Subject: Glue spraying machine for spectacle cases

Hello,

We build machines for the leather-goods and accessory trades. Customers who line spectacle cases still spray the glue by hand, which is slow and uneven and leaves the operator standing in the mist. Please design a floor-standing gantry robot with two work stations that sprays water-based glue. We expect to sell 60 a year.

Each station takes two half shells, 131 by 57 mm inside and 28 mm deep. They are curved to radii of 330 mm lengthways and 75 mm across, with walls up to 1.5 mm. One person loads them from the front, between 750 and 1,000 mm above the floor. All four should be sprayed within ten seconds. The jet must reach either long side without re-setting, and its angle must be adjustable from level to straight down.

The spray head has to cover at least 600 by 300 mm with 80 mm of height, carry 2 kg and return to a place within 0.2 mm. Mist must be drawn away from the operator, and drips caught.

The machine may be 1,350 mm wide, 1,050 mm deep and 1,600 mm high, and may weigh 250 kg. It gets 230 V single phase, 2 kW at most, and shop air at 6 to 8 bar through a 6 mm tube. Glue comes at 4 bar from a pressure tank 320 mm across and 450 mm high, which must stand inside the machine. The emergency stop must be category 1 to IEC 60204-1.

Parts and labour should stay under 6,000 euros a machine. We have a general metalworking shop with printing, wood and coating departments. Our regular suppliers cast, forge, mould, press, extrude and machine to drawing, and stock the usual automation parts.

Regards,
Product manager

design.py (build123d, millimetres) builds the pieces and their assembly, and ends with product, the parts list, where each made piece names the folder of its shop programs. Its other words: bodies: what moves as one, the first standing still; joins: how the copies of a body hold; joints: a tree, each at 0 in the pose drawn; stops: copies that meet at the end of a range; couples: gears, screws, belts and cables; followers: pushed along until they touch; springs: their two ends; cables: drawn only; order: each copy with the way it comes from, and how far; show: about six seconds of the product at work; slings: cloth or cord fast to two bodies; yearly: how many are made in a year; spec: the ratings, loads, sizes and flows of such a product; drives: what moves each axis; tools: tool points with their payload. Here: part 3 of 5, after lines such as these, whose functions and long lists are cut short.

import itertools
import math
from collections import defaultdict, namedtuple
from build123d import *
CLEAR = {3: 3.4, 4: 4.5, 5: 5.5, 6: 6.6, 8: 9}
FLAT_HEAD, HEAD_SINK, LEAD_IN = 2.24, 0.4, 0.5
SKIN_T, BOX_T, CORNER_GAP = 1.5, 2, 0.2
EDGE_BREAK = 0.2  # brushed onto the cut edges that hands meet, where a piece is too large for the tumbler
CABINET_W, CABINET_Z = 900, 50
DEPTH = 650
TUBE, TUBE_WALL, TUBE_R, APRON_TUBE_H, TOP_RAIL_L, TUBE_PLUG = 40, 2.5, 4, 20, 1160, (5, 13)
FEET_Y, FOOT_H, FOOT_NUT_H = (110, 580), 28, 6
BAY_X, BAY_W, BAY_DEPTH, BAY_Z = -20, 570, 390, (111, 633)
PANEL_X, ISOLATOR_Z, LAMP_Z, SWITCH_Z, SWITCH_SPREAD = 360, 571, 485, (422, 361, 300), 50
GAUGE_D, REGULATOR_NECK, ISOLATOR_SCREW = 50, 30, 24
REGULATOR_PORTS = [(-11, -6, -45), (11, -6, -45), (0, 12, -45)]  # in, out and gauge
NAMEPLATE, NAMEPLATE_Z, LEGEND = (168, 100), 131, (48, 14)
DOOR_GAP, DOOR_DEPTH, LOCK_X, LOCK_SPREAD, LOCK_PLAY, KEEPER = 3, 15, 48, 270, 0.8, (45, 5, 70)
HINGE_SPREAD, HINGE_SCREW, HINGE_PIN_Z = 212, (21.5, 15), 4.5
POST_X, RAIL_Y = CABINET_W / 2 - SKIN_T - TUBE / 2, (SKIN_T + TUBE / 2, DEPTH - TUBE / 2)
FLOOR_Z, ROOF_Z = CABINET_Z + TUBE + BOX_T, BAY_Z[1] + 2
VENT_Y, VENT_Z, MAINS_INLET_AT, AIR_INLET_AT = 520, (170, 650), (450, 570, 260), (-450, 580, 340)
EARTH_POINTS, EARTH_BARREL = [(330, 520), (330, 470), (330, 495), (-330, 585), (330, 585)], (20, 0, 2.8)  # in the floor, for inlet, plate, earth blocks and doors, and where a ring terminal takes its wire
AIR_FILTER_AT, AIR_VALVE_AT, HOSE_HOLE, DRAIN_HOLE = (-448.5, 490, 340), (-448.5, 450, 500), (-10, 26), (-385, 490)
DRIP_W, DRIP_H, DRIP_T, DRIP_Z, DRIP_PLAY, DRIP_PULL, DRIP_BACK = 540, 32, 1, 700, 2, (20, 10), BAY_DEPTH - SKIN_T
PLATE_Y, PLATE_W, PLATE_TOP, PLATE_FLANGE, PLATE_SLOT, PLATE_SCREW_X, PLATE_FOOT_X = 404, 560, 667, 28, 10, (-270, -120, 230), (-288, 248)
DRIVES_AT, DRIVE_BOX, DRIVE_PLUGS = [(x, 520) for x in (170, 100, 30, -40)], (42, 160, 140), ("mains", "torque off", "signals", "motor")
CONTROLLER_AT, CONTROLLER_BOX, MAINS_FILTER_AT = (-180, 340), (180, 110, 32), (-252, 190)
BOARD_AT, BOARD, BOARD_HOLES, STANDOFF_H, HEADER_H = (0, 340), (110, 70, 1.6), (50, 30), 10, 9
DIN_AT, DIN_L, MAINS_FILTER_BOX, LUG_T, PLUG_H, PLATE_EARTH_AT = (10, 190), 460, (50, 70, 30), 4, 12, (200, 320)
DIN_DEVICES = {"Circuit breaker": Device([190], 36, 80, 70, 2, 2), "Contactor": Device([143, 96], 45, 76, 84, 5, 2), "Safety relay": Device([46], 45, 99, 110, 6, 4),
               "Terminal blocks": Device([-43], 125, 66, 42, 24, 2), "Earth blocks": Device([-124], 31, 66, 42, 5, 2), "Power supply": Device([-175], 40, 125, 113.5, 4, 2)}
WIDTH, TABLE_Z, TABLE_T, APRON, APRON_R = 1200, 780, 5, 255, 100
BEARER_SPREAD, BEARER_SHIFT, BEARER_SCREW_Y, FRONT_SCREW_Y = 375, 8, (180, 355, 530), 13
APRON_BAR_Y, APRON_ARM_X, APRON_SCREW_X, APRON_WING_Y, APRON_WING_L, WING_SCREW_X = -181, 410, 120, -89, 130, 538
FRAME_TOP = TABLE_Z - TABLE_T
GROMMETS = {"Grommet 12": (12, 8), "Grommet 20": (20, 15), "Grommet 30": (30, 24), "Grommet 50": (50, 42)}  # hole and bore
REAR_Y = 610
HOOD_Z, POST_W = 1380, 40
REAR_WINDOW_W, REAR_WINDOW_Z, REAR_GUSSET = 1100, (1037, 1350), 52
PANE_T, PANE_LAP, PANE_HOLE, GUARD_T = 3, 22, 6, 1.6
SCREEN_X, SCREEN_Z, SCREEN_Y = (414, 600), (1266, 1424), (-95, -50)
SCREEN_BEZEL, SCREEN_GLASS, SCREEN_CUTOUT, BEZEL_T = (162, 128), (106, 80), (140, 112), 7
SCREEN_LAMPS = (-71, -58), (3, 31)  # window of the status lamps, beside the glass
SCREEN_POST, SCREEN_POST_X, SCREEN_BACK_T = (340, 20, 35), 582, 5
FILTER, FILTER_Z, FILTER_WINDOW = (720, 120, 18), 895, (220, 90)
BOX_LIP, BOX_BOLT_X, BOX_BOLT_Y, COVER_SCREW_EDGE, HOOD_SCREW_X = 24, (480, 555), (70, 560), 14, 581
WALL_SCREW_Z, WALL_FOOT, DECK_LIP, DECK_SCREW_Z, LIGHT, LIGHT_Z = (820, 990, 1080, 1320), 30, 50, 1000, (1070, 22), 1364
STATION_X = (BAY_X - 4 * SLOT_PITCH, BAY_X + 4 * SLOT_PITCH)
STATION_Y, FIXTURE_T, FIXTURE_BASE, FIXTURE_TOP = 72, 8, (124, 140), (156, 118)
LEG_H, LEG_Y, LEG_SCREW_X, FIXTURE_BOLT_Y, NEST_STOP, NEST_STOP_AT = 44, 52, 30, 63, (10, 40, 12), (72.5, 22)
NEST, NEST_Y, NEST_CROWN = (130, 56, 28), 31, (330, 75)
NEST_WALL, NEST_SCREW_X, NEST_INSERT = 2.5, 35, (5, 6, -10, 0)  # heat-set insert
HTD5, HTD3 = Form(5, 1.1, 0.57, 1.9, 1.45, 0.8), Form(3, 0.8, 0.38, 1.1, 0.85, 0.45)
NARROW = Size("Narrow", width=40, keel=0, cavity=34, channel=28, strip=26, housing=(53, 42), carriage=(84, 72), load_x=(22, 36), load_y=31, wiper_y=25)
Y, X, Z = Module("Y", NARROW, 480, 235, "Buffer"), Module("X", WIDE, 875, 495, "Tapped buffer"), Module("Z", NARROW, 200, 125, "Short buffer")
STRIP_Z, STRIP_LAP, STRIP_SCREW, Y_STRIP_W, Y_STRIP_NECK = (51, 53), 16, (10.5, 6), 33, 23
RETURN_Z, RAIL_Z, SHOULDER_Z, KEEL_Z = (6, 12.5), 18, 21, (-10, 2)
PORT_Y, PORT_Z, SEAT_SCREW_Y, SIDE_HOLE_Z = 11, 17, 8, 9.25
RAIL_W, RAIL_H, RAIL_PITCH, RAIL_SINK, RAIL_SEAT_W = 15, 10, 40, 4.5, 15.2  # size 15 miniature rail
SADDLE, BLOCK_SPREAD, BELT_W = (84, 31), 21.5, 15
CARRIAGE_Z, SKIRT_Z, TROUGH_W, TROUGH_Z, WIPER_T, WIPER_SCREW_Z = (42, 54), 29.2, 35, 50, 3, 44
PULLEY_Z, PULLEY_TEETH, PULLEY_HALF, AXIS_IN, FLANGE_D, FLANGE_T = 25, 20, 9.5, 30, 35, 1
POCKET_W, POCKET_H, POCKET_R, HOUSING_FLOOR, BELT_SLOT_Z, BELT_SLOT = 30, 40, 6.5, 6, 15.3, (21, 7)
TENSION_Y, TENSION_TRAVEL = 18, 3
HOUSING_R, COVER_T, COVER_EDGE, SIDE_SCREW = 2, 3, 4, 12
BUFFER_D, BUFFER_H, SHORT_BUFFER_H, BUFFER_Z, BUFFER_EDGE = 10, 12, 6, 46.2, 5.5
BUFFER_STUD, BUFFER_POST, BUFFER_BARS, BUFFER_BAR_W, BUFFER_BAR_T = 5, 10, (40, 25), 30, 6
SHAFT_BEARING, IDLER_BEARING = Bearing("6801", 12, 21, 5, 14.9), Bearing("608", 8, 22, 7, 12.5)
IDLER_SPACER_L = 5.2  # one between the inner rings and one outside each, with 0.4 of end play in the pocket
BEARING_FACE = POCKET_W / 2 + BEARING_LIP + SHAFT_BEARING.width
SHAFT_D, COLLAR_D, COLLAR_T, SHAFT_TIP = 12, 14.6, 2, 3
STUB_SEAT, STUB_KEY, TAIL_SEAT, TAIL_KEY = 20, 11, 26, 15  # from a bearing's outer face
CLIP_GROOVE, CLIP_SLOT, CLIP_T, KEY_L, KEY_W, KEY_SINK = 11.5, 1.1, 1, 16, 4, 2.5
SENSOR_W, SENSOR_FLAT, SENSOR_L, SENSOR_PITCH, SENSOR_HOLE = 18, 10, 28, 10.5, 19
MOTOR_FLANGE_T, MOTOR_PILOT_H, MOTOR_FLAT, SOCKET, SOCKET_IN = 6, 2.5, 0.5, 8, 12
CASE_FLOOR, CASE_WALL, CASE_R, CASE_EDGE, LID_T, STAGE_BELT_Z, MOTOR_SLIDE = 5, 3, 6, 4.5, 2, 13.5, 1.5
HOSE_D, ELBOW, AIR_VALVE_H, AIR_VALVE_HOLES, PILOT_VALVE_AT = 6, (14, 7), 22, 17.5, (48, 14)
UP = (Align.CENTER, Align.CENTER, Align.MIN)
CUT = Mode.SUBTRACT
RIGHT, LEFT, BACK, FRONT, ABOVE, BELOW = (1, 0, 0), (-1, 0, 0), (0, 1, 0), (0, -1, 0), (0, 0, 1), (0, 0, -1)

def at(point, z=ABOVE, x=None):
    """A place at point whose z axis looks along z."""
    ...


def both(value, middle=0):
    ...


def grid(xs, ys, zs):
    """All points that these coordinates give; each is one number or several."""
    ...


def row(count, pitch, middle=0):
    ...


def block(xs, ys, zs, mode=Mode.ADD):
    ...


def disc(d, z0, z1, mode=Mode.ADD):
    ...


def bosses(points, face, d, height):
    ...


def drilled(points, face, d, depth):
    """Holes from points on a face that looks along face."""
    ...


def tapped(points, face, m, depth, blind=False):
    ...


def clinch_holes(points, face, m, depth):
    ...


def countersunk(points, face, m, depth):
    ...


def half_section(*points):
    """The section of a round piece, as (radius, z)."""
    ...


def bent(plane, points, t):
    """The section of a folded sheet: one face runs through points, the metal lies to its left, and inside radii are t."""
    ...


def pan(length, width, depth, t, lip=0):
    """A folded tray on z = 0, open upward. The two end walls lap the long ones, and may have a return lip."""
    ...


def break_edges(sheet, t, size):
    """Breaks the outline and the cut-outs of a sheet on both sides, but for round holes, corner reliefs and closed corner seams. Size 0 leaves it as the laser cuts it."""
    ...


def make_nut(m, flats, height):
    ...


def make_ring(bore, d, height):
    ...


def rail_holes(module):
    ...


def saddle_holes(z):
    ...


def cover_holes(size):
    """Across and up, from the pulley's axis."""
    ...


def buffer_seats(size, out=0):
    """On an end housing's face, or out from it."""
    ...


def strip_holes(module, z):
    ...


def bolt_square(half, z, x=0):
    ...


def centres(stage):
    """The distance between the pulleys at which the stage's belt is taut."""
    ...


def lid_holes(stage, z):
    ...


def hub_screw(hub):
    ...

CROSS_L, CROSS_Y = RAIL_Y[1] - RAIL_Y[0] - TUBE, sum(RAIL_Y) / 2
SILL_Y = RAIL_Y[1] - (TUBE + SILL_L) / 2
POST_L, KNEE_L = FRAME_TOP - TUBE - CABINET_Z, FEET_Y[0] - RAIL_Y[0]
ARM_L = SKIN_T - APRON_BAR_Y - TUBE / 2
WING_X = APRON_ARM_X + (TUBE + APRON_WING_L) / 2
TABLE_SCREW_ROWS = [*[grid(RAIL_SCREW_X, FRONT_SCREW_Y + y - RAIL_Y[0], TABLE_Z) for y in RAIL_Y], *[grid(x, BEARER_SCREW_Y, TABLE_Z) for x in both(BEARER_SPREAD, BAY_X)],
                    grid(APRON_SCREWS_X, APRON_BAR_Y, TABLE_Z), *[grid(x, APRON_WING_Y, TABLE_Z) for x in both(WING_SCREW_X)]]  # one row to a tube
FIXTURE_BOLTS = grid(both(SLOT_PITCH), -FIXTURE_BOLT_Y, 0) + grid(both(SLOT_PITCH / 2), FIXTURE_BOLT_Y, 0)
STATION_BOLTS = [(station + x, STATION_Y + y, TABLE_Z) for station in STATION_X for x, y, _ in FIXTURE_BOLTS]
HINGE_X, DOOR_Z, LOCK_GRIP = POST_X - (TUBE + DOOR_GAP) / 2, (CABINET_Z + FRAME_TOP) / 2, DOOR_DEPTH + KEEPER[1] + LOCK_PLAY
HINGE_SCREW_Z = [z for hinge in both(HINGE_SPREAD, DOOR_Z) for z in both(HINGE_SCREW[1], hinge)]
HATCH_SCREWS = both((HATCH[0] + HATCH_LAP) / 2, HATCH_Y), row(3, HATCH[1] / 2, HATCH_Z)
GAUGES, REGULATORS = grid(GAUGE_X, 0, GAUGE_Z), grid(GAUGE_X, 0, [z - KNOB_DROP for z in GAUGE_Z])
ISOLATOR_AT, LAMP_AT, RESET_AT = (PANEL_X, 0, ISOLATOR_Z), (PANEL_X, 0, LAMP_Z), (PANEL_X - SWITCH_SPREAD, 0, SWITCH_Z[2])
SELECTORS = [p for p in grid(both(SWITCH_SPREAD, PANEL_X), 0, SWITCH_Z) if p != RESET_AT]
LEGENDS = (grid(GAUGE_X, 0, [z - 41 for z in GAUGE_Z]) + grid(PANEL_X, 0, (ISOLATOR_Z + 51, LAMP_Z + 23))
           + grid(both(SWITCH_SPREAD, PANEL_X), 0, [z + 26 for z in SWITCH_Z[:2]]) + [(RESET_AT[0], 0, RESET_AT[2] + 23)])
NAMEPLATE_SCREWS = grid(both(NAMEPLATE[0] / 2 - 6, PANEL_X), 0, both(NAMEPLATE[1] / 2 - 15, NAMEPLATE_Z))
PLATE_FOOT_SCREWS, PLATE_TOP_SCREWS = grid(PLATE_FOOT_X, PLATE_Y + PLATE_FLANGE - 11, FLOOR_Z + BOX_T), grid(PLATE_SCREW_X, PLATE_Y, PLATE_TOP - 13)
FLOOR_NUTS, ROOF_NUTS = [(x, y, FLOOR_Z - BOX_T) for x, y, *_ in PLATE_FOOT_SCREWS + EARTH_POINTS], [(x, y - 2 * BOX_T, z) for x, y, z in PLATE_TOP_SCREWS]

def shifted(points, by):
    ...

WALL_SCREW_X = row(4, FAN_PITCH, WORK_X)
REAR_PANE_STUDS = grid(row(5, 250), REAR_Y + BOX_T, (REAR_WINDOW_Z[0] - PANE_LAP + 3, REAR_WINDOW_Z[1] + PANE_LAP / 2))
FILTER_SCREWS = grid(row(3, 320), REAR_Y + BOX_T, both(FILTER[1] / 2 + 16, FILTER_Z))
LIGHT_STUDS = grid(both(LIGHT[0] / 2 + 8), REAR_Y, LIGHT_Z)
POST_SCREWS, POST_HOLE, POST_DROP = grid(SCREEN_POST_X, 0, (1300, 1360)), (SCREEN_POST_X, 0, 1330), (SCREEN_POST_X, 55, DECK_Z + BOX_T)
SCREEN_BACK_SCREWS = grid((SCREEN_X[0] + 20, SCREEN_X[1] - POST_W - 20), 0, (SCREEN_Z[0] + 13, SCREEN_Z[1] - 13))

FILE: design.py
def filter_windows():
    with BuildSketch(Plane.XZ.offset(-REAR_Y)) as windows:
        with Locations(*grid(row(3, FILTER[0] / 3 - 4), FILTER_Z, 0)):
            RectangleRounded(*FILTER_WINDOW, 6)
    return windows.sketch


def make_rear_wall(edge_break=EDGE_BREAK):
    """Closes the hood above the deck and the exhaust plenum below it."""
    x, (z0, z1) = REAR_WINDOW_W / 2, REAR_WINDOW_Z
    with BuildPart() as wall:
        add(at((0, REAR_Y, (TABLE_Z + HOOD_Z) / 2), BACK) * pan(WIDTH, HOOD_Z - TABLE_Z, DEPTH - REAR_Y, BOX_T))
        with BuildSketch(Plane.XZ.offset(-REAR_Y)):
            Polygon((-x, z0), (x, z0), (x, z1 - REAR_GUSSET), (x - REAR_GUSSET, z1), (REAR_GUSSET - x, z1), (-x, z1 - REAR_GUSSET), align=None)
        extrude(amount=BOX_T, both=True, mode=CUT)
        extrude(filter_windows(), BOX_T, both=True, mode=CUT)
        drilled(grid(both(HOOD_SCREW_X), REAR_Y, WALL_SCREW_Z) + grid(WALL_SCREW_X, REAR_Y, DECK_SCREW_Z), FRONT, CLEAR[5] + 1, BOX_T)
        clinch_holes(FILTER_SCREWS, BACK, 4, BOX_T)
        drilled(REAR_PANE_STUDS, BACK, 4, BOX_T)
        drilled(LIGHT_STUDS, FRONT, 4, BOX_T)
        break_edges(wall, BOX_T, edge_break)
    return wall.part


def make_rear_pane():
    with BuildPart() as pane:
        block(both(REAR_WINDOW_W / 2 + 15), (REAR_Y + BOX_T, REAR_Y + BOX_T + PANE_T), (DECK_SCREW_Z + 8, REAR_WINDOW_Z[1] + PANE_LAP))
        drilled(REAR_PANE_STUDS, FRONT, PANE_HOLE, PANE_T)
    return pane.part


def make_filter_mat():
    with BuildPart() as mat:
        block(both(FILTER[0] / 2), both(FILTER[1] / 2), (0, FILTER[2]))
    return mat.part


def make_filter_holder(edge_break=EDGE_BREAK):
    near, far, (low, high) = REAR_Y + BOX_T, REAR_Y + BOX_T + FILTER[2], both(FILTER[1] / 2, FILTER_Z)
    with BuildPart() as holder:
        extrude(bent(Plane.YZ, [(near, high + 24), (near, high), (far, high), (far, low), (near, low), (near, low - 24)], SKIN_T), FILTER[0] / 2 - 2 * SKIN_T, both=True)
        x = FILTER[0] / 2
        extrude(bent(Plane.XY.offset(FILTER_Z), [(-x, near + 1), (-x, far), (x, far), (x, near + 1)], SKIN_T), 30, both=True)
        extrude(filter_windows(), 2 * FILTER[2], both=True, mode=CUT)
        drilled(FILTER_SCREWS, FRONT, CLEAR[4] + 1, SKIN_T)
        break_edges(holder, SKIN_T, edge_break)
    return holder.part


def make_work_light():
    length, side = LIGHT
    with BuildPart() as light:
        block(both(length / 2), both(side / 2), (PANE_T / 2, side))
        fillet(light.edges().filter_by(Axis.X).group_by(Axis.Z)[-1], side / 2 - 1)
        for x in both(length / 2):
            block(both(15, x), both(7), (0, PANE_T))
        drilled(grid(both(length / 2 + 8), 0, PANE_T), ABOVE, CLEAR[4] + 1, PANE_T)
    return light.part


# ---------------------------------------------------------------- screen

SCREEN_OUTLINE = [(-SCREEN_BACK_T, SCREEN_Z[1]), (SCREEN_Y[1], SCREEN_Z[1]), (SCREEN_Y[0], SCREEN_Z[0]), (-SCREEN_BACK_T, SCREEN_Z[0])]
SCREEN_FACE = at((sum(SCREEN_X) / 2, sum(SCREEN_Y) / 2, sum(SCREEN_Z) / 2), (0, SCREEN_Z[0] - SCREEN_Z[1], SCREEN_Y[1] - SCREEN_Y[0]))
BEZEL_SCREWS = grid(both(SCREEN_BEZEL[0] / 2 - 5), both(SCREEN_BEZEL[1] / 2 - 22), 0)


def make_screen_housing():
    with BuildPart() as housing:
        extrude(bent(Plane.YZ.offset(SCREEN_X[0] + BOX_T), [(-SCREEN_BACK_T, SCREEN_Z[1] - 20), *SCREEN_OUTLINE, (-SCREEN_BACK_T, SCREEN_Z[0] + 20)], BOX_T), SCREEN_X[1] - SCREEN_X[0] - 2 * BOX_T, dir=RIGHT)
        with Locations(SCREEN_FACE):
            Box(*SCREEN_CUTOUT, 2 * BOX_T, mode=CUT)
            drilled(BEZEL_SCREWS, ABOVE, CLEAR[3], BOX_T)
        clinch_holes(shifted(SCREEN_BACK_SCREWS, (0, -SCREEN_BACK_T, 0)), BACK, 4, BOX_T)
    return housing.part


def make_screen_cheek():
    with BuildPart() as cheek:
        with BuildSketch(Plane.YZ) as outline:
            Polygon(*SCREEN_OUTLINE, align=None)
            fillet(outline.vertices(), 2 * BOX_T)
        extrude(amount=BOX_T, dir=RIGHT)
    return cheek.part


def make_screen_back():
    with BuildPart() as back:
        block(SCREEN_X, (-SCREEN_BACK_T, 0), SCREEN_Z)
        fillet(back.edges().filter_by(Axis.Y), 3)
        drilled(SCREEN_BACK_SCREWS, BACK, CLEAR[4] + 1, SCREEN_BACK_T)
        drilled([POST_HOLE], BACK, GROMMETS["Grommet 12"][0] + 8, SCREEN_BACK_T)
        tapped(POST_SCREWS, BACK, 5, SCREEN_BACK_T)
    return back.part


def make_touch_screen():
    with BuildPart() as screen:
        block(both(SCREEN_BEZEL[0] / 2), both(SCREEN_BEZEL[1] / 2), (0, BEZEL_T))
        fillet(screen.edges().filter_by(Axis.Z), 3)
        block(both(SCREEN_BEZEL[0] / 2 - 10), both(SCREEN_BEZEL[1] / 2 - 9), (BEZEL_T - 1, BEZEL_T), CUT)
        block(*SCREEN_LAMPS, (BEZEL_T - 2, BEZEL_T), CUT)
        block(both(SCREEN_CUTOUT[0] / 2 - 1), both(SCREEN_CUTOUT[1] / 2 - 1), (-26, 0))
        tapped(BEZEL_SCREWS, BELOW, 3, 5)
    return screen.part


def make_tag(size, t):
    with BuildPart() as tag:
        block(both(size[0] / 2), both(size[1] / 2), (0, t))
        fillet(tag.edges().filter_by(Axis.Z), 1)
    return tag.part


def make_nameplate():
    with BuildPart() as plate:
        add(make_tag(NAMEPLATE, SKIN_T))
        drilled([(x - PANEL_X, z - NAMEPLATE_Z, 0) for x, _, z in NAMEPLATE_SCREWS], BELOW, CLEAR[3], SKIN_T)
    return plate.part


# ---------------------------------------------------------------- fixtures

LEG_SCREWS = grid(both(LEG_SCREW_X), both(LEG_Y), 0)
NEST_SCREWS = grid(both(NEST_SCREW_X), both(NEST_Y), 0)
STOP_SCREWS = grid(both(NEST_STOP_AT[0]), both(12, NEST_STOP_AT[1]), 0)


def make_fixture_base():
    with BuildPart() as base:
        block(both(FIXTURE_BASE[0] / 2), both(FIXTURE_BASE[1] / 2), (0, FIXTURE_T))
        countersunk(LEG_SCREWS, BELOW, 4, FIXTURE_T)
        drilled(FIXTURE_BOLTS, BELOW, CLEAR[5], FIXTURE_T)
    return base.part


def make_fixture_upright():
    with BuildPart() as upright:
        block(both(FIXTURE_BASE[0] / 2), both(FIXTURE_T / 2), (0, LEG_H))
        drilled(grid(both(LEG_SCREW_X), 0, LEG_H), ABOVE, CLEAR[4], LEG_H)
        drilled(grid(row(4, 37), -FIXTURE_T / 2, LEG_H - 5), FRONT, CLEAR[4], FIXTURE_T)
    return upright.part


def make_fixture_top():
    with BuildPart() as top:
        block(both(FIXTURE_TOP[0] / 2), both(FIXTURE_TOP[1] / 2), (0, FIXTURE_T))
        tapped(LEG_SCREWS + STOP_SCREWS, BELOW, 4, FIXTURE_T)
        drilled(NEST_SCREWS, BELOW, CLEAR[5], FIXTURE_T)
    return top.part


def make_nest_stop():
    with BuildPart() as stop:
        Box(*NEST_STOP, align=UP)
        drilled(grid(0, both(12), 0), BELOW, CLEAR[4], NEST_STOP[2])
    return stop.part


def nest_form(inset):
    length, width, height = NEST
    with BuildPart() as form:
        with BuildSketch():
            RectangleRounded(length - 2 * inset, width - 2 * inset, 11 - inset)
        extrude(amount=height + 1)
        with Locations((0, 0, height - NEST_CROWN[0])):
            Torus(NEST_CROWN[0] - NEST_CROWN[1], NEST_CROWN[1] - inset, rotation=(90, 0, 0), mode=Mode.INTERSECT)
        fillet([e for e in form.edges() if e.bounding_box().min.Z > 5 and e.center().Z < height - inset - 2], 7 - inset)
    return form.part


def make_nest():
    """The hollow form that one half shell of a spectacle case lies on."""
    feet = grid(both(NEST_SCREW_X), 0, 0)
    with BuildPart() as nest:
        add(nest_form(0))
        add(nest_form(NEST_WALL), mode=CUT)
        bosses(feet, ABOVE, 2 * NEST_INSERT[1], NEST[2] - NEST_WALL - 1)
        drilled(feet, BELOW, NEST_INSERT[1], 14)
    return nest.part


# ---------------------------------------------------------------- controls, air parts and electrics
# Panel devices have the panel's front at z = 0.

def make_device_collar(d, height, barrel=22, length=14):
    with BuildPart() as collar:
        disc(d, 0, height)
        chamfer(collar.edges().sort_by(Axis.Z)[-1], 1)
        disc(barrel, -length, 0)
        disc(barrel - 3.9, 2 - length, height, CUT)
    return collar.part


def make_ring_nut(bore, d, height):
    with BuildPart() as nut:
        add(make_ring(bore, d, height))
        with PolarLocations(d / 2 + 0.3, 12):
            disc(2.4, 0, height, CUT)
    return nut.part


def make_contact_block(count):
    """Its fixing ring bears on the panel's back at z = 0."""
    with BuildPart() as contacts:
        add(make_ring_nut(22, 29, 13))
        block(both(15), both(15), (13, 19))
        for x in row(count, 10):
            block(both(4.8, x), both(19), (19, 45))
        drilled(grid(row(count, 10), both(14), 45), ABOVE, 6, 3)
    return contacts.part


def make_selector_handle():
    with BuildPart() as handle:
        with BuildSketch(Plane.XY.offset(7)):
            with PolarLocations(3, 1, -50):
                SlotOverall(30, 8)
        extrude(amount=17, taper=3)
        disc(23, 7, 13)
        disc(18, -10, 7)
        with PolarLocations(0, 1, -50):
            block((4, 15), both(0.8), (23.4, 24), CUT)
    return handle.part


def make_dome(d, low, high, stem, root):
    """A lens or a button's head, on a stem."""
    with BuildPart() as dome:
        disc(d, low, high)
        fillet(dome.edges().sort_by(Axis.Z)[-1], 0.45 * (high - low))
        disc(stem, root, low)
    return dome.part


def make_lamp():
    with BuildPart() as lamp:
        add(make_dome(26, 4, 13, 22, -46))
        disc(29, 0, 4)
    return lamp.part


def make_isolator_plate():
    with BuildPart() as plate:
        block(both(32), both(32), (0, 7))
        fillet(plate.edges().filter_by(Axis.Z), 3)
        disc(10, 0, 7, CUT)
        countersunk(bolt_square(ISOLATOR_SCREW, 7), ABOVE, 4, 7)
    return plate.part


def make_isolator_knob():
    with BuildPart() as knob:
        disc(56, 7, 20)
        block(both(7), both(26), (20, 36))
        fillet(knob.edges().group_by(Axis.Z)[-1], 3)
        disc(8, -10, 7)
    return knob.part


def make_isolator_body():
    with BuildPart() as body:
        block(both(29), both(29), (-14, -SKIN_T))
        block(both(26), both(24), (-56, -14))
        disc(8.1, -10, 0, CUT)
        tapped(bolt_square(ISOLATOR_SCREW, -SKIN_T), ABOVE, 4, 10)
        for y, face in zip(both(24), (FRONT, BACK)):
            drilled(grid(row(3, 15), y, -40), face, 7, 4)
    return body.part


def make_gauge_case():
    r = GAUGE_D / 2
    with BuildPart() as case:
        revolve(half_section((3, -42), (6, -42), (6, -26), (r, -26), (r, 0), (r + 3.5, 0), (r + 3.5, 2), (r + 1, 5), (r - 1.5, 5), (r - 1.5, 0), (1, 0), (1, 1.5), (0, 1.5), (0, -30), (3, -30)), Axis.Z)
    return case.part


def make_gauge_dial():
    with BuildPart() as dial:
        with BuildSketch():
            Circle(GAUGE_D / 2 - 1.6)
            Circle(1.2, mode=CUT)
            with PolarLocations(18.5, 11, -45, 270, endpoint=True):
                Rectangle(5, 0.9, mode=CUT)
            with PolarLocations(19.7, 10, -31.5, 270):
                Rectangle(2.6, 0.5, mode=CUT)
        extrude(amount=0.5)
    return dial.part


def make_gauge_pointer():
    with BuildPart() as pointer:
        with BuildSketch(Plane.XY.offset(0.5)):
            Circle(2.5)
            Polygon((-6, -1.2), (15, -0.3), (15, 0.3), (-6, 1.2), align=None, rotation=45)
            Circle(1, mode=CUT)
        extrude(amount=0.8)
    return pointer.part


def make_regulator():
    with BuildPart() as regulator:
        disc(27, 10, 42)
        fillet(regulator.edges().sort_by(Axis.Z)[-1], 3)
        with PolarLocations(14.2, 12):
            disc(3, 18, 42, CUT)
        disc(REGULATOR_NECK, -SKIN_T, 10)
        block(both(20), both(20), (-45, -SKIN_T))
        bosses(REGULATOR_PORTS, BELOW, 13, 12)
        drilled(shifted(REGULATOR_PORTS, (0, 0, -12)), BELOW, HOSE_D, 12)
    return regulator.part


def make_air_filter():
    """Filter and regulator, and toward -x the dump valve and the pressure switch. It stands on z = 0, and the bowl hangs toward -y."""
    with BuildPart() as unit:
        block((-60, 20), both(16), (0, 44))
        bosses([(0, -16, 24)], FRONT, 34, 70)
        bosses([(0, -86, 24)], FRONT, 10, 12)
        bosses([(0, 16, 24)], BACK, 28, 40)  # locked knob
        bosses([(0, 0, 44)], ABOVE, 30, 18)  # gauge
        block((-36, -18), (16, 56), (10, 36))
        block((-58, -38), (16, 46), (8, 38))
        drilled([(0, -98, 24)], FRONT, HOSE_D, 10)
        drilled([(20, 0, 24)], RIGHT, HOSE_D, 10)
        drilled(grid(-60, 0, row(3, 11, 24)), LEFT, HOSE_D, 10)
        tapped(grid(both(14), 0, 0), BELOW, 4, 8)
    return unit.part


def make_bulkhead(thread, bore, height):
    with BuildPart() as fitting:
        add(make_nut(bore, thread + 4, 5))
        disc(thread, -10, height)
        fillet(fitting.edges().sort_by(Axis.Z)[-1], 1)
        disc(bore, -10, height, CUT)
    return fitting.part


def make_mains_inlet():
    with BuildPart() as inlet:
        add(make_bulkhead(20, 16, 18))
        disc(16, -10, 4)
        with PolarLocations(4.5, 3):
            disc(2.5, 4, 14)
    return inlet.part


def make_grommet(hole, bore):
    """For a 2 mm sheet whose upper face is z = 0."""
    r, lip = hole / 2, hole / 2 + 2
    with BuildPart() as grommet:
        revolve(half_section((bore / 2, -BOX_T - 2), (r, -BOX_T - 2), (lip - 0.5, -BOX_T), (r, -BOX_T), (r, 0), (lip, 0), (lip, 1.2), (lip - 0.8, 2), (bore / 2, 2)), Axis.Z)
    return grommet.part


def on_plate(spot, xs=0, zs=0, height=0):
    return shifted(grid(xs, height, zs), (spot[0], PLATE_Y, spot[1]))


DRIVE_SCREWS = [p for spot in DRIVES_AT for p in on_plate(spot, 0, both(DRIVE_BOX[1] / 2 + 6))]
CONTROLLER_SCREWS = on_plate(CONTROLLER_AT, 0, both(CONTROLLER_BOX[1] / 2 + 6))
MAINS_FILTER_SCREWS = on_plate(MAINS_FILTER_AT, 0, both(MAINS_FILTER_BOX[1] / 2 + 6))
DIN_SCREWS = on_plate(DIN_AT, both(DIN_L / 2 - 12))
UNIT_SCREWS = DRIVE_SCREWS + CONTROLLER_SCREWS + MAINS_FILTER_SCREWS
BOARD_POSTS = on_plate(BOARD_AT, both(BOARD_HOLES[0]), both(BOARD_HOLES[1]))


def make_electrical_plate():
    """Stands on the floor and leans on the bay's roof; its slots take up 2 either way in the welded cabinet."""
    back, lip = PLATE_Y - BOX_T, PLATE_Y + PLATE_FLANGE
    with BuildPart() as plate:
        extrude(bent(Plane.YZ.offset(BAY_X), [(back, PLATE_TOP), (back, FLOOR_Z), (lip, FLOOR_Z)], BOX_T), PLATE_W / 2, both=True)
        with BuildSketch(*[at(p, BACK, ABOVE) for p in PLATE_TOP_SCREWS], *[at(p, ABOVE, BACK) for p in PLATE_FOOT_SCREWS]):
            SlotOverall(PLATE_SLOT, CLEAR[5] + 0.5)
        extrude(amount=-BOX_T, mode=CUT)
        clinch_holes(UNIT_SCREWS + DIN_SCREWS, BACK, 4, BOX_T)
        clinch_holes(BOARD_POSTS, BACK, 3, BOX_T)
        drilled(on_plate(PLATE_EARTH_AT), BACK, 5, BOX_T)
    return plate.part

def make_flanged_unit(size, plugs):
    """A drive, controller or filter with a screw lug at each end, and plugs along its front."""
    width, height, depth = size
    with BuildPart() as unit:
        block(both(width / 2), both(height / 2), (0, depth))
        fillet(unit.edges().filter_by(Axis.Y).group_by(Axis.Z)[-1], 3)
        block(both(width / 2), both(height / 2 + 12), (0, LUG_T))
        drilled(grid(0, both(height / 2 + 6), LUG_T), ABOVE, CLEAR[4] + 0.5, LUG_T)
        for y in row(plugs, height / plugs):
            block(both(width / 2 - 10), both(0.3 * height / plugs, y), (depth, depth + PLUG_H))
    return unit.part


def make_din_rail():
    with BuildPart() as rail:  # EN 60715, 35 x 7.5
        block(both(DIN_L / 2), both(13.5), (0, 7.5))
        block(both(DIN_L / 2), both(17.5), (6.5, 7.5))
        block(both(DIN_L / 2), both(12.5), (1, 7.5), CUT)
        drilled(grid(both(DIN_L / 2 - 12), 0, 1), ABOVE, CLEAR[4] + 0.7, 1)
    return rail.part


def din_terminals(name):
    _, width, height, depth, poles, tiers = DIN_DEVICES[name]
    return grid(row(poles, width / poles), (*both(height / 2 - 5), *both(height / 2 - 17))[:tiers], 0.7 * depth)


def make_din_device(name):
    _, width, height, depth, poles, _ = DIN_DEVICES[name]
    with BuildPart() as device:
        block(both(width / 2), both(height / 2), (3, 0.7 * depth))
        block(both(width / 2), both(22.5), (3, depth))
        block(both(width / 2), both(17.5), (6.5, 7.5), CUT)
        block(both(width / 2), both(17), (3, 6.5), CUT)
        drilled(din_terminals(name), ABOVE, min(6.5, width / poles - 1.5), 4)
    return device.part


def make_cable_tie(hoses, tail):
    """Drawn tight round two or three hoses."""
    with BuildPart() as tie:
        with BuildSketch():
            for d, mode in ((HOSE_D + 2.4, Mode.ADD), (HOSE_D, CUT)):
                if hoses == 2:
                    SlotCenterToCenter(HOSE_D, d, mode=mode)
                else:
                    Circle(d / 2 + HOSE_D / math.sqrt(3), mode=mode)
        extrude(amount=1.8, both=True)
        block((-HOSE_D - 5, -HOSE_D - 0.7), both(2.5), both(3))
        block((-HOSE_D - 6 - tail, -HOSE_D - 1), both(0.6), both(1.8))
    return tie.part


def make_earth_terminal():
    with BuildPart() as terminal:
        add(make_ring(5.3, 10, 1))
        block((4, 12), both(2), (0, 1))
        bosses([EARTH_BARREL], LEFT, 5.4, 10)
    return terminal.part


def make_output_board():
    with BuildPart() as board:
        Box(*BOARD, align=UP)
        drilled(grid(both(BOARD_HOLES[0]), both(BOARD_HOLES[1]), 0), BELOW, 3.2, BOARD[2])
    return board.part


# ---------------------------------------------------------------- where each copy goes, in the order of assembly

PLACES, BODIES, SCREWS = defaultdict(list), defaultdict(list, frame=[]), {}
JOINS, GROUPS, JOINTS, COUPLES, STOPS, FOLLOWERS = [], [], [], [], [], []
SCREW_STANDARD = {"cap": "ISO4762", "button": "ISO7380", "countersunk": "ISO10642", "set": "ISO4026"}


class Bench:
    """A sub-assembly with its own coordinates."""

    def __init__(self, name, body, frame=Location()):
        self.name, self.body, self.frame, self.steps = name, body, frame, []

    def point(self, p):
        return tuple(round(v, 3) for v in (self.frame * Pos(p)).position)

    def way(self, v):
        return tuple(round(b - a, 3) for a, b in zip(self.point((0, 0, 0)), self.point(v)))

    def copy(self, piece, place, body=None):
        PLACES[piece].append(self.frame * place)
        BODIES[body or self.body].append(name := f"{piece}-{len(PLACES[piece])}")
        return name

    def step(self, names, way=ABOVE, travel=60, **more):
        if "path" in more:
            more["path"] = [self.way(v) for v in more["path"]]
        self.steps.append({"put": names, **(more or {"from": self.way(way), "travel": travel} if self.steps else {})})
        return names

    def put(self, piece, place=Location(), way=ABOVE, travel=60, body=None, **more):
        return self.step([self.copy(piece, place, body)], way, travel, **more)[0]

    def several(self, piece, points, face, travel=40, body=None, **more):
        return self.step([self.copy(piece, at(p, face), body) for p in points], face, travel, **more)

    def unit(self, pieces, place, way=ABOVE, travel=60, bodies=()):
        """The parts of one bought unit; bodies names those that move."""
        return self.step([self.copy(piece, place, body) for piece, body in itertools.zip_longest(pieces, bodies)], way, travel)

    def screws(self, kind, m, length, points, face, body=None, travel=0, locked=False, **more):
        SCREWS[piece := f"{kind.capitalize()} screw M{m}x{length}" + ", thread lock" * locked] = {"bought": f"{SCREW_STANDARD[kind]} M{m}x{length}", "finish": "stainless steel"}
        return self.several(piece, points, face, travel or length + 10, body, **more)

    def bearing(self, size, place, way, inner, outer):
        return self.unit([f"Bearing {size.name} inner ring", f"Bearing {size.name} outer ring"], place, way, 90, [inner, outer])

    def grommet(self, piece, points, face, wall):
        join("snap", wall, *self.several(piece, points, face))

    def clinch(self, sheet, m, points, face, **more):
        join("press", sheet, *self.several(f"Clinch nut M{m}", points, face, 15, **more))

    def studs(self, sheet, piece, points, way):
        """They are pressed in flush at points, and stand out along way."""
        join("press", sheet, *self.step([self.copy(piece, at(p, way)) for p in points], against(way), 20))

    def rivet_nuts(self, tube_copy, m, points, face):
        join("crimp", tube_copy, *self.several(f"Rivet nut M{m}", points, face))

    def earth_stud(self, sheet, point, face, t, lead):
        """A stud that stands out of a sheet at point, with its terminal toward lead, and its nut."""
        stud = self.within(at(point, face, lead))
        stud.studs(sheet, "Clinch stud M5", [(0, 0, -t)], ABOVE)
        stud.put("Earth terminal")
        stud.put("Flange nut M5", Pos(0, 0, 1))

    def through_panel(self, pieces, nut, place, t, moving=None):
        """A device goes through its hole and gets its nut from behind; beside a post, the nut comes round it."""
        face, x = Plane(place).z_dir, place.position.X
        names = self.unit(pieces, place, tuple(face), bodies=[None, moving][:len(pieces)])
        round_post = {"path": [(0, 42, 0), (math.copysign(35, -x), 0, 0), (0, DEPTH, 0)]} if place.position.Y == 0 and abs(x) > PANEL_X else {}
        self.put(nut, place * at((0, 0, -t), BELOW), tuple(-face), **round_post)
        return names

    def aside(self, name, body=None, frame=Location()):
        return Bench(f"{self.name} {name}", body or self.body, self.frame * frame)

    def within(self, frame):
        """The same bench in other coordinates."""
        view = Bench(self.name, self.body, self.frame * frame)
        view.steps = self.steps
        return view

    def take(self, other, way=ABOVE, travel=60, **more):
        GROUPS.append({"group": other.name, "steps": other.steps})
        self.step(["@" + other.name], way, travel, **more)

    def joint(self, body, kind, point, axis, on=None, **more):
        JOINTS.append({"name": body, "type": kind, "on": on or self.body, "moves": body, "at": self.point(point), "axis": self.way(axis), **more})


def join(how, first, *others):
    JOINS.extend([first, other, how] for other in others)


def key_at(z):
    return at((SHAFT_D / 2 - KEY_SINK, 0, z), RIGHT, ABOVE)


def against(way):
    return tuple(-v for v in way)


def fit_shaft(bench, frame, piece, body, housing, spacers=True):
    """A shaft along frame's z axis, with its bearings and the circlip that shuts them."""
    face, side = BEARING_FACE, bench.aside("shaft", body, frame)
    ahead = tuple(Plane(frame).z_dir)
    shaft = side.put(piece)
    rings = [side.bearing(SHAFT_BEARING, Pos(0, 0, -face), ABOVE, body, bench.body)]
    if spacers:
        side.put("Pulley spacer", Pos(0, 0, SHAFT_BEARING.width - face), travel=90)
        side.put("Key", key_at(0), RIGHT, 20)
    bench.take(side, against(ahead), 90)
    if spacers:
        bench.put("Pulley spacer", frame * Pos(0, 0, PULLEY_HALF), ahead, body=body)
    rings.append(bench.bearing(SHAFT_BEARING, frame * Pos(0, 0, face - SHAFT_BEARING.width), ahead, body, bench.body))
    join("snap", bench.put("Circlip", frame * Pos(0, 0, face), ahead, body=body), shaft)
    for inner, outer in rings:
        join("press", inner, shaft)  # a push fit between collar and circlip
        join("press", outer, housing)
    return shaft


def fit_buffers(bench, module, role):
    """At the rear of Y they stand on posts; on X they carry a bar."""
    size, out = module.size, BUFFER_POST * (module is Y and role == "drive")
    if out:
        bench.several(f"Buffer post {BUFFER_POST}", buffer_seats(size), RIGHT)
    bench.several(module.buffer, buffer_seats(size, out), RIGHT)
    if module is X:
        bench.put("Left buffer bar" if role == "drive" else "Right buffer bar", Pos(AXIS_IN + BUFFER_H, 0, BUFFER_Z - PULLEY_Z), RIGHT)
        bench.screws("button", 3, 10, buffer_seats(size, BUFFER_H + BUFFER_BAR_T), RIGHT, travel=BUFFER_BARS[0] + 10, locked=True)


def build_module(name, module, frame, body, slide, shaft_body, side, shaft_piece):
    """A belt module. side: 1 if the shaft's stub points to +y."""
    bench, size, kind = Bench(name, body, frame), module.size, module.size.name
    far, here = module.length + 2 * AXIS_IN, Pos(module.carriage, 0, 0)
    bench.put(f"{module.name} profile")
    bench.put(f"{module.name} rail", Pos(0, 0, RAIL_Z))
    bench.screws("cap", 3, 10, grid(rail_holes(module), 0, RAIL_Z + RAIL_H - RAIL_SINK), ABOVE)
    for x, way in zip(both(BLOCK_SPREAD, module.carriage), (LEFT, RIGHT)):
        bench.put(f"{module.name} rail block", Pos(x, 0, RAIL_Z), way, x if way is LEFT else far - x, slide)
    saddle_copy = bench.put("Saddle", here, body=slide)

    drive_end, idler_end = bench.within(Pos(0, 0, PULLEY_Z)), bench.within(Pos(far, 0, PULLEY_Z) * Rot(0, 0, 180))
    housings = []
    for end, role in ((drive_end, "drive"), (idler_end, "idler")):
        block_bench = end.aside(f"{role} end")
        housings.append(block_bench.put(f"{kind} {role} housing"))
        fit_buffers(block_bench, module, role)
        end.take(block_bench, LEFT)
        end.screws("cap", 4, 16, grid(AXIS_IN - HOUSING_FLOOR, both(PORT_Y), PORT_Z - PULLEY_Z), LEFT, travel=80)

    across = at((0, 0, 0), (0, side, 0))
    pulley = drive_end.put("Drive pulley", across, LEFT, body=shaft_body)
    bench.shaft = fit_shaft(drive_end, across, shaft_piece, shaft_body, housings[0])
    drive_end.put("Key", across * key_at(BEARING_FACE + STUB_KEY), path=[(KEY_W, 0, 0), (0, side * 40, 0)], body=shaft_body)

    wheel = idler_end.aside("wheel", f"{name} idler", across)
    idler = wheel.put("Idler pulley")
    shoulder, flank = IDLER_SPACER_L / 2, IDLER_SPACER_L / 2 + IDLER_BEARING.width
    join("press", wheel.bearing(IDLER_BEARING, Pos(0, 0, -flank), BELOW, body, wheel.body)[1], idler)
    wheel.put("Idler spacer", Pos(0, 0, -shoulder), body=body)
    join("press", wheel.bearing(IDLER_BEARING, Pos(0, 0, shoulder), ABOVE, body, wheel.body)[1], idler)
    for z, way in zip(both(flank), (BELOW, ABOVE)):
        wheel.put("Idler spacer", at((0, 0, z), way), way, body=body)
    idler_end.take(wheel, LEFT)  # a short slave pin keeps the spacers in line until the axle pushes it out
    idler_end.put("Idler axle", across, BACK)  # the two tension screws keep it in
    belt = bench.put(f"{module.name} belt", at((0, BELT_W / 2, PULLEY_Z), FRONT), in_place="threaded")

    bench.put(f"{kind} carriage", here, body=slide)
    bench.screws("cap", 3, 16, [(x + module.carriage, y, z) for x, y, z in saddle_holes(TROUGH_Z - 3 - HEAD_SINK)], ABOVE, slide)
    if module is not Z:  # Z stands upright behind the slide's plate, where no mist settles
        for x, face in zip(both(size.carriage[0] / 2, module.carriage), (LEFT, RIGHT)):
            bench.put(f"{kind} wiper", at((x, 0, 0), face, (0, face[0], 0)), body=slide)
            bench.screws("button", 3, 8, grid(x + face[0] * WIPER_T, both(size.wiper_y), WIPER_SCREW_Z), face, slide, locked=True)
    bench.put(f"{module.name} cover strip")
    bench.screws("button", 3, 8, strip_holes(module, STRIP_Z[1]), ABOVE)
    outer_x = AXIS_IN - size.housing[0]
    for end, role in ((drive_end, "drive"), (idler_end, "idler")):
        end.put(f"{kind} {role} cover", at((outer_x, 0, 0), LEFT, FRONT), LEFT)
        end.screws("button", 3, 8, [(outer_x - COVER_T, y, z) for y, z in cover_holes(size)], LEFT)
    idler_end.screws("button", 3, 30 if size is NARROW else 35, grid(outer_x - COVER_T, both(TENSION_Y), 0), LEFT, locked=True)  # they tension the belt

    bench.joint(wheel.body, "hinge", (far, 0, PULLEY_Z), BACK)
    if shaft_body not in [j["name"] for j in JOINTS]:
        bench.joint(shaft_body, "hinge", (0, 0, PULLEY_Z), BACK)
    # The saddle is no wheel: it grips the belt's ends, and one turn of the pulley moves it 100
    COUPLES.append({"follows": shaft_body, "drive": slide, "ratio": sum(bench.way(RIGHT)) * 360 / (PULLEY_TEETH * HTD5.pitch), "between": [pulley, saddle_copy], "belt": belt})
    COUPLES.append({"follows": wheel.body, "drive": shaft_body, "ratio": 1, "between": [idler, pulley], "belt": belt})
    return bench


def fit_sensor(bench, piece, place):
    height, side = SENSOR_W if piece == "Sensor" else SENSOR_FLAT, bench.within(place)
    side.put(piece)
    side.screws("button", 3, 16 if height == SENSOR_FLAT else 25, grid(both(SENSOR_PITCH / 2), 0, height), ABOVE)


def beside_module(module, x, side=1):
    return at((x, side * module.size.width / 2, SIDE_HOLE_Z), (0, side, 0), (-side, 0, 0))


def fit_belt_stage(module, stage, frame, socket, keyway, seat_length):
    """A belt stage in its case on a module's drive housing."""
    name, bench, motor_at = stage.name, module.within(frame), (centres(stage), 0, 0)
    bench.put(f"{name} belt case")
    bench.screws("countersunk", 4, 10, bolt_square(SIDE_SCREW, CASE_FLOOR), ABOVE)
    motor = bench.aside("motor", frame=at(motor_at, BELOW, socket))
    _, rotor = motor.unit([f"{name} motor stator", f"{name} motor rotor"], Location(), bodies=[None, f"{name} motor"])
    stub = motor.within(at((0, 0, 0), BELOW))
    small = stub.put(f"{name} motor pulley", body=f"{name} motor")
    stub.screws("cap", stage.hub.m, stage.hub.length, [hub_screw(stage.hub)], BACK, f"{name} motor", locked=True)
    join("clamp", small, rotor)
    bench.take(motor, BELOW, 130)
    bench.screws("cap", 4, 16, bolt_square(stage.servo.bolt, -MOTOR_FLANGE_T, motor_at[0]), BELOW, travel=stage.servo.length)
    bench.several("Flange nut M4", bolt_square(stage.servo.bolt, CASE_FLOOR, motor_at[0]), ABOVE)
    large = bench.put(f"{name} large pulley", at((0, 0, 0), ABOVE, keyway), body=f"{name} shaft")
    join("snap", bench.put("Circlip", Pos(0, 0, seat_length), body=f"{name} shaft"), module.shaft)
    belt = bench.put(f"{name} stage belt", Pos(0, 0, STAGE_BELT_Z), in_place="threaded")  # a closed belt, slipped over both pulleys while the motor is slid in
    bench.put(f"{name} case lid", Pos(0, 0, stage.depth))
    bench.screws("button", 3, 8, lid_holes(stage, stage.depth + LID_T), ABOVE)
    module.joint(f"{name} motor", "hinge", (frame * Pos(motor_at)).position, BACK)
    COUPLES.append({"follows": f"{name} motor", "drive": f"{name} shaft", "ratio": stage.large / stage.small, "between": [small, large], "belt": belt})


def fit_geared_motor(bench, name, driven, length, ratio, socket, case_screws=()):
    """A planetary gearbox on a keyed stub, and its motor."""
    turned = at((0, 0, 0), ABOVE, socket)
    _, output, sun = bench.step([bench.copy(f"{name} gearbox", Location()), bench.copy(f"{name} gearbox output", Location(), driven), bench.copy(f"{name} gearbox input", turned, f"{name} motor")])
    if case_screws:
        bench.screws("cap", 4, 10, case_screws, ABOVE, travel=length + 10)
    bench.unit([f"{name} motor stator", f"{name} motor rotor"], Pos(0, 0, length) * turned, bodies=[None, f"{name} motor"])
    bench.joint(f"{name} motor", "hinge", (0, 0, length), ABOVE)
    COUPLES.append({"follows": f"{name} motor", "drive": driven, "ratio": ratio, "between": [sun, output], "unit": True})


def build_cabinet():
    """MIG welded in a jig, the sheets by stitches, and powder coated as one."""
    bench, low, high = Bench("cabinet", "frame"), CABINET_Z + TUBE / 2, FRAME_TOP - TUBE / 2
    bottom = [bench.put("Bottom rail", Pos(0, RAIL_Y[0], low))]
    sills = [bench.put("Foot rail", at((x, SILL_Y, low), BELOW, BACK)) for x in both(POST_X)]
    front = [bench.put("Front post", at((x, FEET_Y[0], low + POST_L / 2), BACK, ABOVE)) for x in both(POST_X)]
    rear = [bench.put("Hinge post", at((x, RAIL_Y[1], CABINET_Z + POST_L / 2), BACK, ABOVE)) for x in both(POST_X)]
    bottom.append(bench.put("Bottom rail", Pos(0, RAIL_Y[1], low)))
    join("weld", bottom[1], *rear)
    for k, x in enumerate(both(POST_X)):
        join("weld", sills[k], bottom[0], front[k], rear[k], *bench.several("Foot boss", grid(x, FEET_Y, CABINET_Z), BELOW))
    floor = bench.put("Cabinet floor", travel=POST_L)
    bench.clinch(floor, 5, FLOOR_NUTS, BELOW)
    wall = bench.put("Bay wall", travel=POST_L)
    join("weld", floor, *bottom, *sills, wall)
    join("weld", wall, bench.put("Bay floor", way=FRONT, travel=DEPTH))
    lid = bench.aside("roof")
    lid.clinch(roof := lid.put("Bay roof"), 5, ROOF_NUTS, FRONT)
    bench.take(lid, travel=200)
    join("weld", wall, roof)
    skin = bench.aside("skin")
    shell = skin.put("Cabinet shell")
    skin.clinch(shell, 3, shifted(NAMEPLATE_SCREWS, (0, SKIN_T, 0)), BACK)
    for x, face in zip(both(CABINET_W / 2 - SKIN_T), (RIGHT, LEFT)):
        skin.clinch(shell, 4, grid(x, *HATCH_SCREWS), face)
    bench.take(skin, travel=FRAME_TOP)
    housing = bench.put("Tray housing", travel=100)
    join("weld", shell, *front, *rear, wall, housing)
    join("weld", housing, bench.put("Tray bulkhead", travel=100))
    knees = [bench.put("Post knee", at((x, RAIL_Y[0] + (TUBE + KNEE_L) / 2, high), ABOVE, BACK)) for x in both(POST_X)]
    for knee, post in zip(knees, front):
        join("weld", knee, post)
    top = [bench.put("Top rail", Pos(0, y, high)) for y in RAIL_Y]
    bearers = [bench.put("Table bearer", at((x, CROSS_Y, high), ABOVE, BACK)) for x in both(BEARER_SPREAD, BAY_X + BEARER_SHIFT)]
    for rail, pair in zip(top, (knees, rear)):
        join("weld", rail, *pair, *bearers)
    join("weld", top[0], housing)
    for rail, z in zip((bottom[1], top[1]), both((POST_L - TUBE - KEEPER[2]) / 2, DOOR_Z)):
        join("weld", rail, bench.put("Door keeper", Pos(0, DEPTH - DOOR_DEPTH, z), BACK))
    apron_z = FRAME_TOP - APRON_TUBE_H / 2
    arms = [bench.put("Apron arm", at((x, SKIN_T - ARM_L / 2, apron_z), ABOVE, BACK)) for x in both(APRON_ARM_X)]
    bar = bench.put("Apron bar", Pos(0, APRON_BAR_Y, apron_z))
    wings = [bench.put("Apron outrigger", at((way[0] * WING_X, APRON_WING_Y, apron_z), ABOVE, way)) for way in (LEFT, RIGHT)]
    for arm, wing in zip(arms, wings):
        join("weld", arm, top[0], bar, wing)
    for under_table, points in zip([*top, *bearers, bar, *wings], TABLE_SCREW_ROWS):
        bench.rivet_nuts(under_table, 6, shifted(points, (0, 0, -TABLE_T)), ABOVE)
    for post, wing, way in zip(rear, wings, (LEFT, RIGHT)):
        bench.rivet_nuts(post, 4, grid(way[0] * POST_X, DEPTH, HINGE_SCREW_Z), BACK)
        for rail, y in zip(top, RAIL_Y):
            join("press", rail, *bench.several("Square tube plug", [(way[0] * TOP_RAIL_L / 2, y, high)], way))
        for flat, x, y in ((bar, APRON_ARM_X + TUBE / 2, APRON_BAR_Y), (wing, WING_X + APRON_WING_L / 2, APRON_WING_Y)):
            join("press", flat, *bench.several("Flat tube plug", [(way[0] * x, y, apron_z)], way))
    for x, y, _ in grid(both(POST_X), FEET_Y, 0):
        foot = bench.aside(f"foot {len(PLACES['Levelling foot']) + 1}", frame=Pos(x, y, FOOT_H))
        foot.put("Levelling foot")
        foot.put("Thin nut M12")
        bench.take(foot, BELOW)
    bench.grommet("Grommet 20", [(*HOSE_HOLE, ROOF_Z)], BELOW, roof)
    bench.grommet("Grommet 12", [(*DRAIN_HOLE, FLOOR_Z)], ABOVE, floor)
    return bench


def build_drip_tray():
    bench = Bench("drawer", "drip tray", Pos(BAY_X, 0, DRIP_Z))
    tray = bench.put("Drip tray")
    join("weld", tray, *[bench.put("Tray cheek", Pos(way[0] * (DRIP_W - DRIP_T) / 2, 0, 0), way) for way in (LEFT, RIGHT)])
    bench.joint("drip tray", "slide", (0, DRIP_BACK / 2, 0), FRONT, "frame", range=[0, DRIP_BACK], comes_out=True)
    STOPS.append({"joint": "drip tray", "at": 0, "between": [tray, "Tray bulkhead-1"]})
    return bench


def fit_controls(bench):
    for p in GAUGES:
        case, dial, pointer = bench.through_panel(["Gauge case", "Gauge dial", "Gauge pointer"], "Gauge nut", at(p, FRONT), SKIN_T)
        join("glue", case, dial)
        join("press", case, pointer)
    for p in REGULATORS:
        bench.put("Regulator", at(p, FRONT), BACK)
    bench.several("Regulator nut", REGULATORS, FRONT)
    for duty, p in zip(("light", "fans", "glue test", "station", "mode"), SELECTORS):
        detent = bench.through_panel(["Selector collar", "Selector handle"], "Selector contacts", at(p, FRONT), SKIN_T, f"{duty} switch")
        bench.joint(f"{duty} switch", "hinge", p, BACK, range=[0, 90], holds_by=detent)
    bench.through_panel(["Lamp"], "Lamp nut", at(LAMP_AT, FRONT), SKIN_T)
    bench.through_panel(["Reset button body", "Reset button cap"], "Reset button nut", at(RESET_AT, FRONT), SKIN_T, "reset button")
    bench.joint("reset button", "slide", RESET_AT, BACK, range=[0, 1])
    isolator = bench.within(at(ISOLATOR_AT, FRONT))
    body = isolator.put("Isolator body", way=BELOW)
    isolator.put("Isolator plate")
    isolator.screws("countersunk", 4, 16, bolt_square(ISOLATOR_SCREW, 7), ABOVE)
    isolator.joint("isolator", "hinge", (0, 0, 0), ABOVE, range=[0, 90], holds_by=[body, isolator.put("Isolator knob", body="isolator")])
    join("glue", "Cabinet shell-1", *bench.several("Legend plate", LEGENDS, FRONT))
    bench.put("Nameplate", at((PANEL_X, 0, NAMEPLATE_Z), FRONT), FRONT)
    bench.screws("button", 3, 6, shifted(NAMEPLATE_SCREWS, (0, -SKIN_T, 0)), FRONT)
    bench.through_panel(["Mains inlet"], "Mains inlet nut", at(MAINS_INLET_AT, RIGHT), SKIN_T)
    bench.through_panel(["Air inlet"], "Air inlet nut", at(AIR_INLET_AT, LEFT), SKIN_T)
    bench.put("Air filter", at(AIR_FILTER_AT, RIGHT), RIGHT)
    bench.screws("button", 4, 8, shifted(grid(-SKIN_T, both(14), 0), AIR_FILTER_AT), LEFT)
    bench.put("Solenoid valve", at(AIR_VALVE_AT, RIGHT), RIGHT)
    bench.screws("button", 3, 30, shifted(grid(-SKIN_T, 0, both(AIR_VALVE_HOLES)), AIR_VALVE_AT), LEFT)
    bench.several("Nylon-insert nut M3", shifted(grid(AIR_VALVE_H, 0, both(AIR_VALVE_HOLES)), AIR_VALVE_AT), RIGHT, 100)
    bench.step([bench.copy("Earth terminal", at((x, y, FLOOR_Z), ABOVE, RIGHT if x > 0 else LEFT)) for x, y in EARTH_POINTS])
    bench.screws("button", 5, 8, [(*p, FLOOR_Z + 1) for p in EARTH_POINTS], ABOVE)


def build_electrics():
    bench = Bench("electrics", "frame")
    plate = bench.put("Electrical plate")
    bench.clinch(plate, 4, shifted(UNIT_SCREWS + DIN_SCREWS, (0, -BOX_T, 0)), FRONT)
    bench.studs(plate, "Standoff", shifted(BOARD_POSTS, (0, -BOX_T, 0)), BACK)
    bench.earth_stud(plate, *on_plate(PLATE_EARTH_AT), BACK, BOX_T, RIGHT)

    def mount(piece, spot, height=0):
        return bench.put(piece, at(on_plate(spot, height=height)[0], BACK, LEFT), BACK, 170)

    for spot, piece in zip(DRIVES_AT, ["Servo drive 400 W"] * 2 + ["Servo drive 100 W"] * 2):
        mount(piece, spot)
    mount("Motion controller", CONTROLLER_AT)
    mount("Mains filter", MAINS_FILTER_AT)
    bench.screws("button", 4, 10, shifted(UNIT_SCREWS, (0, LUG_T, 0)), BACK)
    rail = mount("DIN rail", DIN_AT)
    bench.screws("button", 4, 6, shifted(DIN_SCREWS, BACK), BACK)
    join("snap", rail, *[mount(piece, (x, DIN_AT[1])) for piece, device in DIN_DEVICES.items() for x in device.xs])
    mount("Output board", BOARD_AT, STANDOFF_H)
    bench.screws("button", 3, 6, shifted(BOARD_POSTS, (0, STANDOFF_H + BOARD[2], 0)), BACK)
    return bench


def fit_door(machine, name, way):
    door, s = f"{name} door", way[0]
    bench, x = Bench(door, door), s * (HINGE_X - HINGE_SCREW[0])
    locks = {f"{level} {name} lock": at((s * LOCK_X, DEPTH, z), BACK, against(way)) for level, z in zip(("lower", "upper"), both(LOCK_SPREAD, DOOR_Z))}
    leaf = bench.put("Door", at((0, DEPTH, DOOR_Z), FRONT, way))
    bench.clinch(leaf, 4, grid(x, DEPTH - SKIN_T, HINGE_SCREW_Z), FRONT)
    bench.earth_stud(leaf, (x, DEPTH - SKIN_T, DOOR_Z), FRONT, SKIN_T, BELOW)
    machine.joint(door, "hinge", (s * HINGE_X, DEPTH + HINGE_PIN_Z, DOOR_Z), (0, 0, -s), range=[0, 180], after=dict.fromkeys(locks, 90), holds_by="hand")
    for lock, place in locks.items():
        bench.joint(lock, "hinge", place.position, BACK, range=[0, 90], holds_by=bench.through_panel(["Lock barrel", "Lock plug"], "Lock nut", place, SKIN_T, lock))
    for z in both(HINGE_SPREAD, DOOR_Z):
        bench.unit(["Hinge frame leaf", "Hinge door leaf"], at((s * HINGE_X, DEPTH, z), BACK, way), BACK, bodies=["frame"])
    bench.screws("button", 4, 6, grid(x, DEPTH + 2, HINGE_SCREW_Z), BACK)
    machine.take(bench, path=[(s * 2, 0, 0), (0, 100, 0)])
    machine.screws("button", 4, 12, grid(s * POST_X, DEPTH + 2, HINGE_SCREW_Z), BACK)
    for lock, place in locks.items():
        machine.put("Lock cam", place, FRONT, body=lock)
        machine.screws("button", 4, 8, shifted([place.position], (0, -LOCK_GRIP - 2, 0)), FRONT, lock, locked=True, path=[(0, -200, 0), (0, 0, FRAME_TOP)])  # the cabinet is still empty, and open on top
    STOPS.append({"joint": door, "at": 0, "between": [leaf, "Door keeper-1"]})


def build_table():
    bench = Bench("table", "frame")
    bench.put("Table")
    for name, x in zip(("left", "right"), STATION_X):
        fixture, under = bench.aside(f"{name} fixture", frame=Pos(x, STATION_Y, TABLE_Z)), FIXTURE_T + LEG_H
        fixture.put("Fixture top", Pos(0, 0, under))
        for row_name, y in zip(("front", "rear"), both(NEST_Y)):
            nest = fixture.aside(f"{row_name} nest", frame=Pos(0, y, under + FIXTURE_T))
            join("press", nest.put("Nest"), *nest.several("Nest insert", grid(both(NEST_SCREW_X), 0, 0), BELOW))  # knurled, and melted in
            fixture.take(nest)
        fixture.screws("cap", 5, 20, shifted(NEST_SCREWS, (0, 0, under)), BELOW)
        fixture.several("Nest stop", grid(both(NEST_STOP_AT[0]), NEST_STOP_AT[1], under + FIXTURE_T), ABOVE)
        fixture.screws("cap", 4, 20, shifted(STOP_SCREWS, (0, 0, under + FIXTURE_T + NEST_STOP[2])), ABOVE)
        fixture.step([fixture.copy("Fixture upright", Pos(0, y, FIXTURE_T)) for y in both(LEG_Y)], BELOW)
        fixture.put("Fixture base", way=BELOW)
        fixture.screws("countersunk", 4, 60, LEG_SCREWS, BELOW)
        bench.take(fixture)
    bench.screws("cap", 5, 16, shifted(STATION_BOLTS, (0, 0, FIXTURE_T)), ABOVE)
    return bench
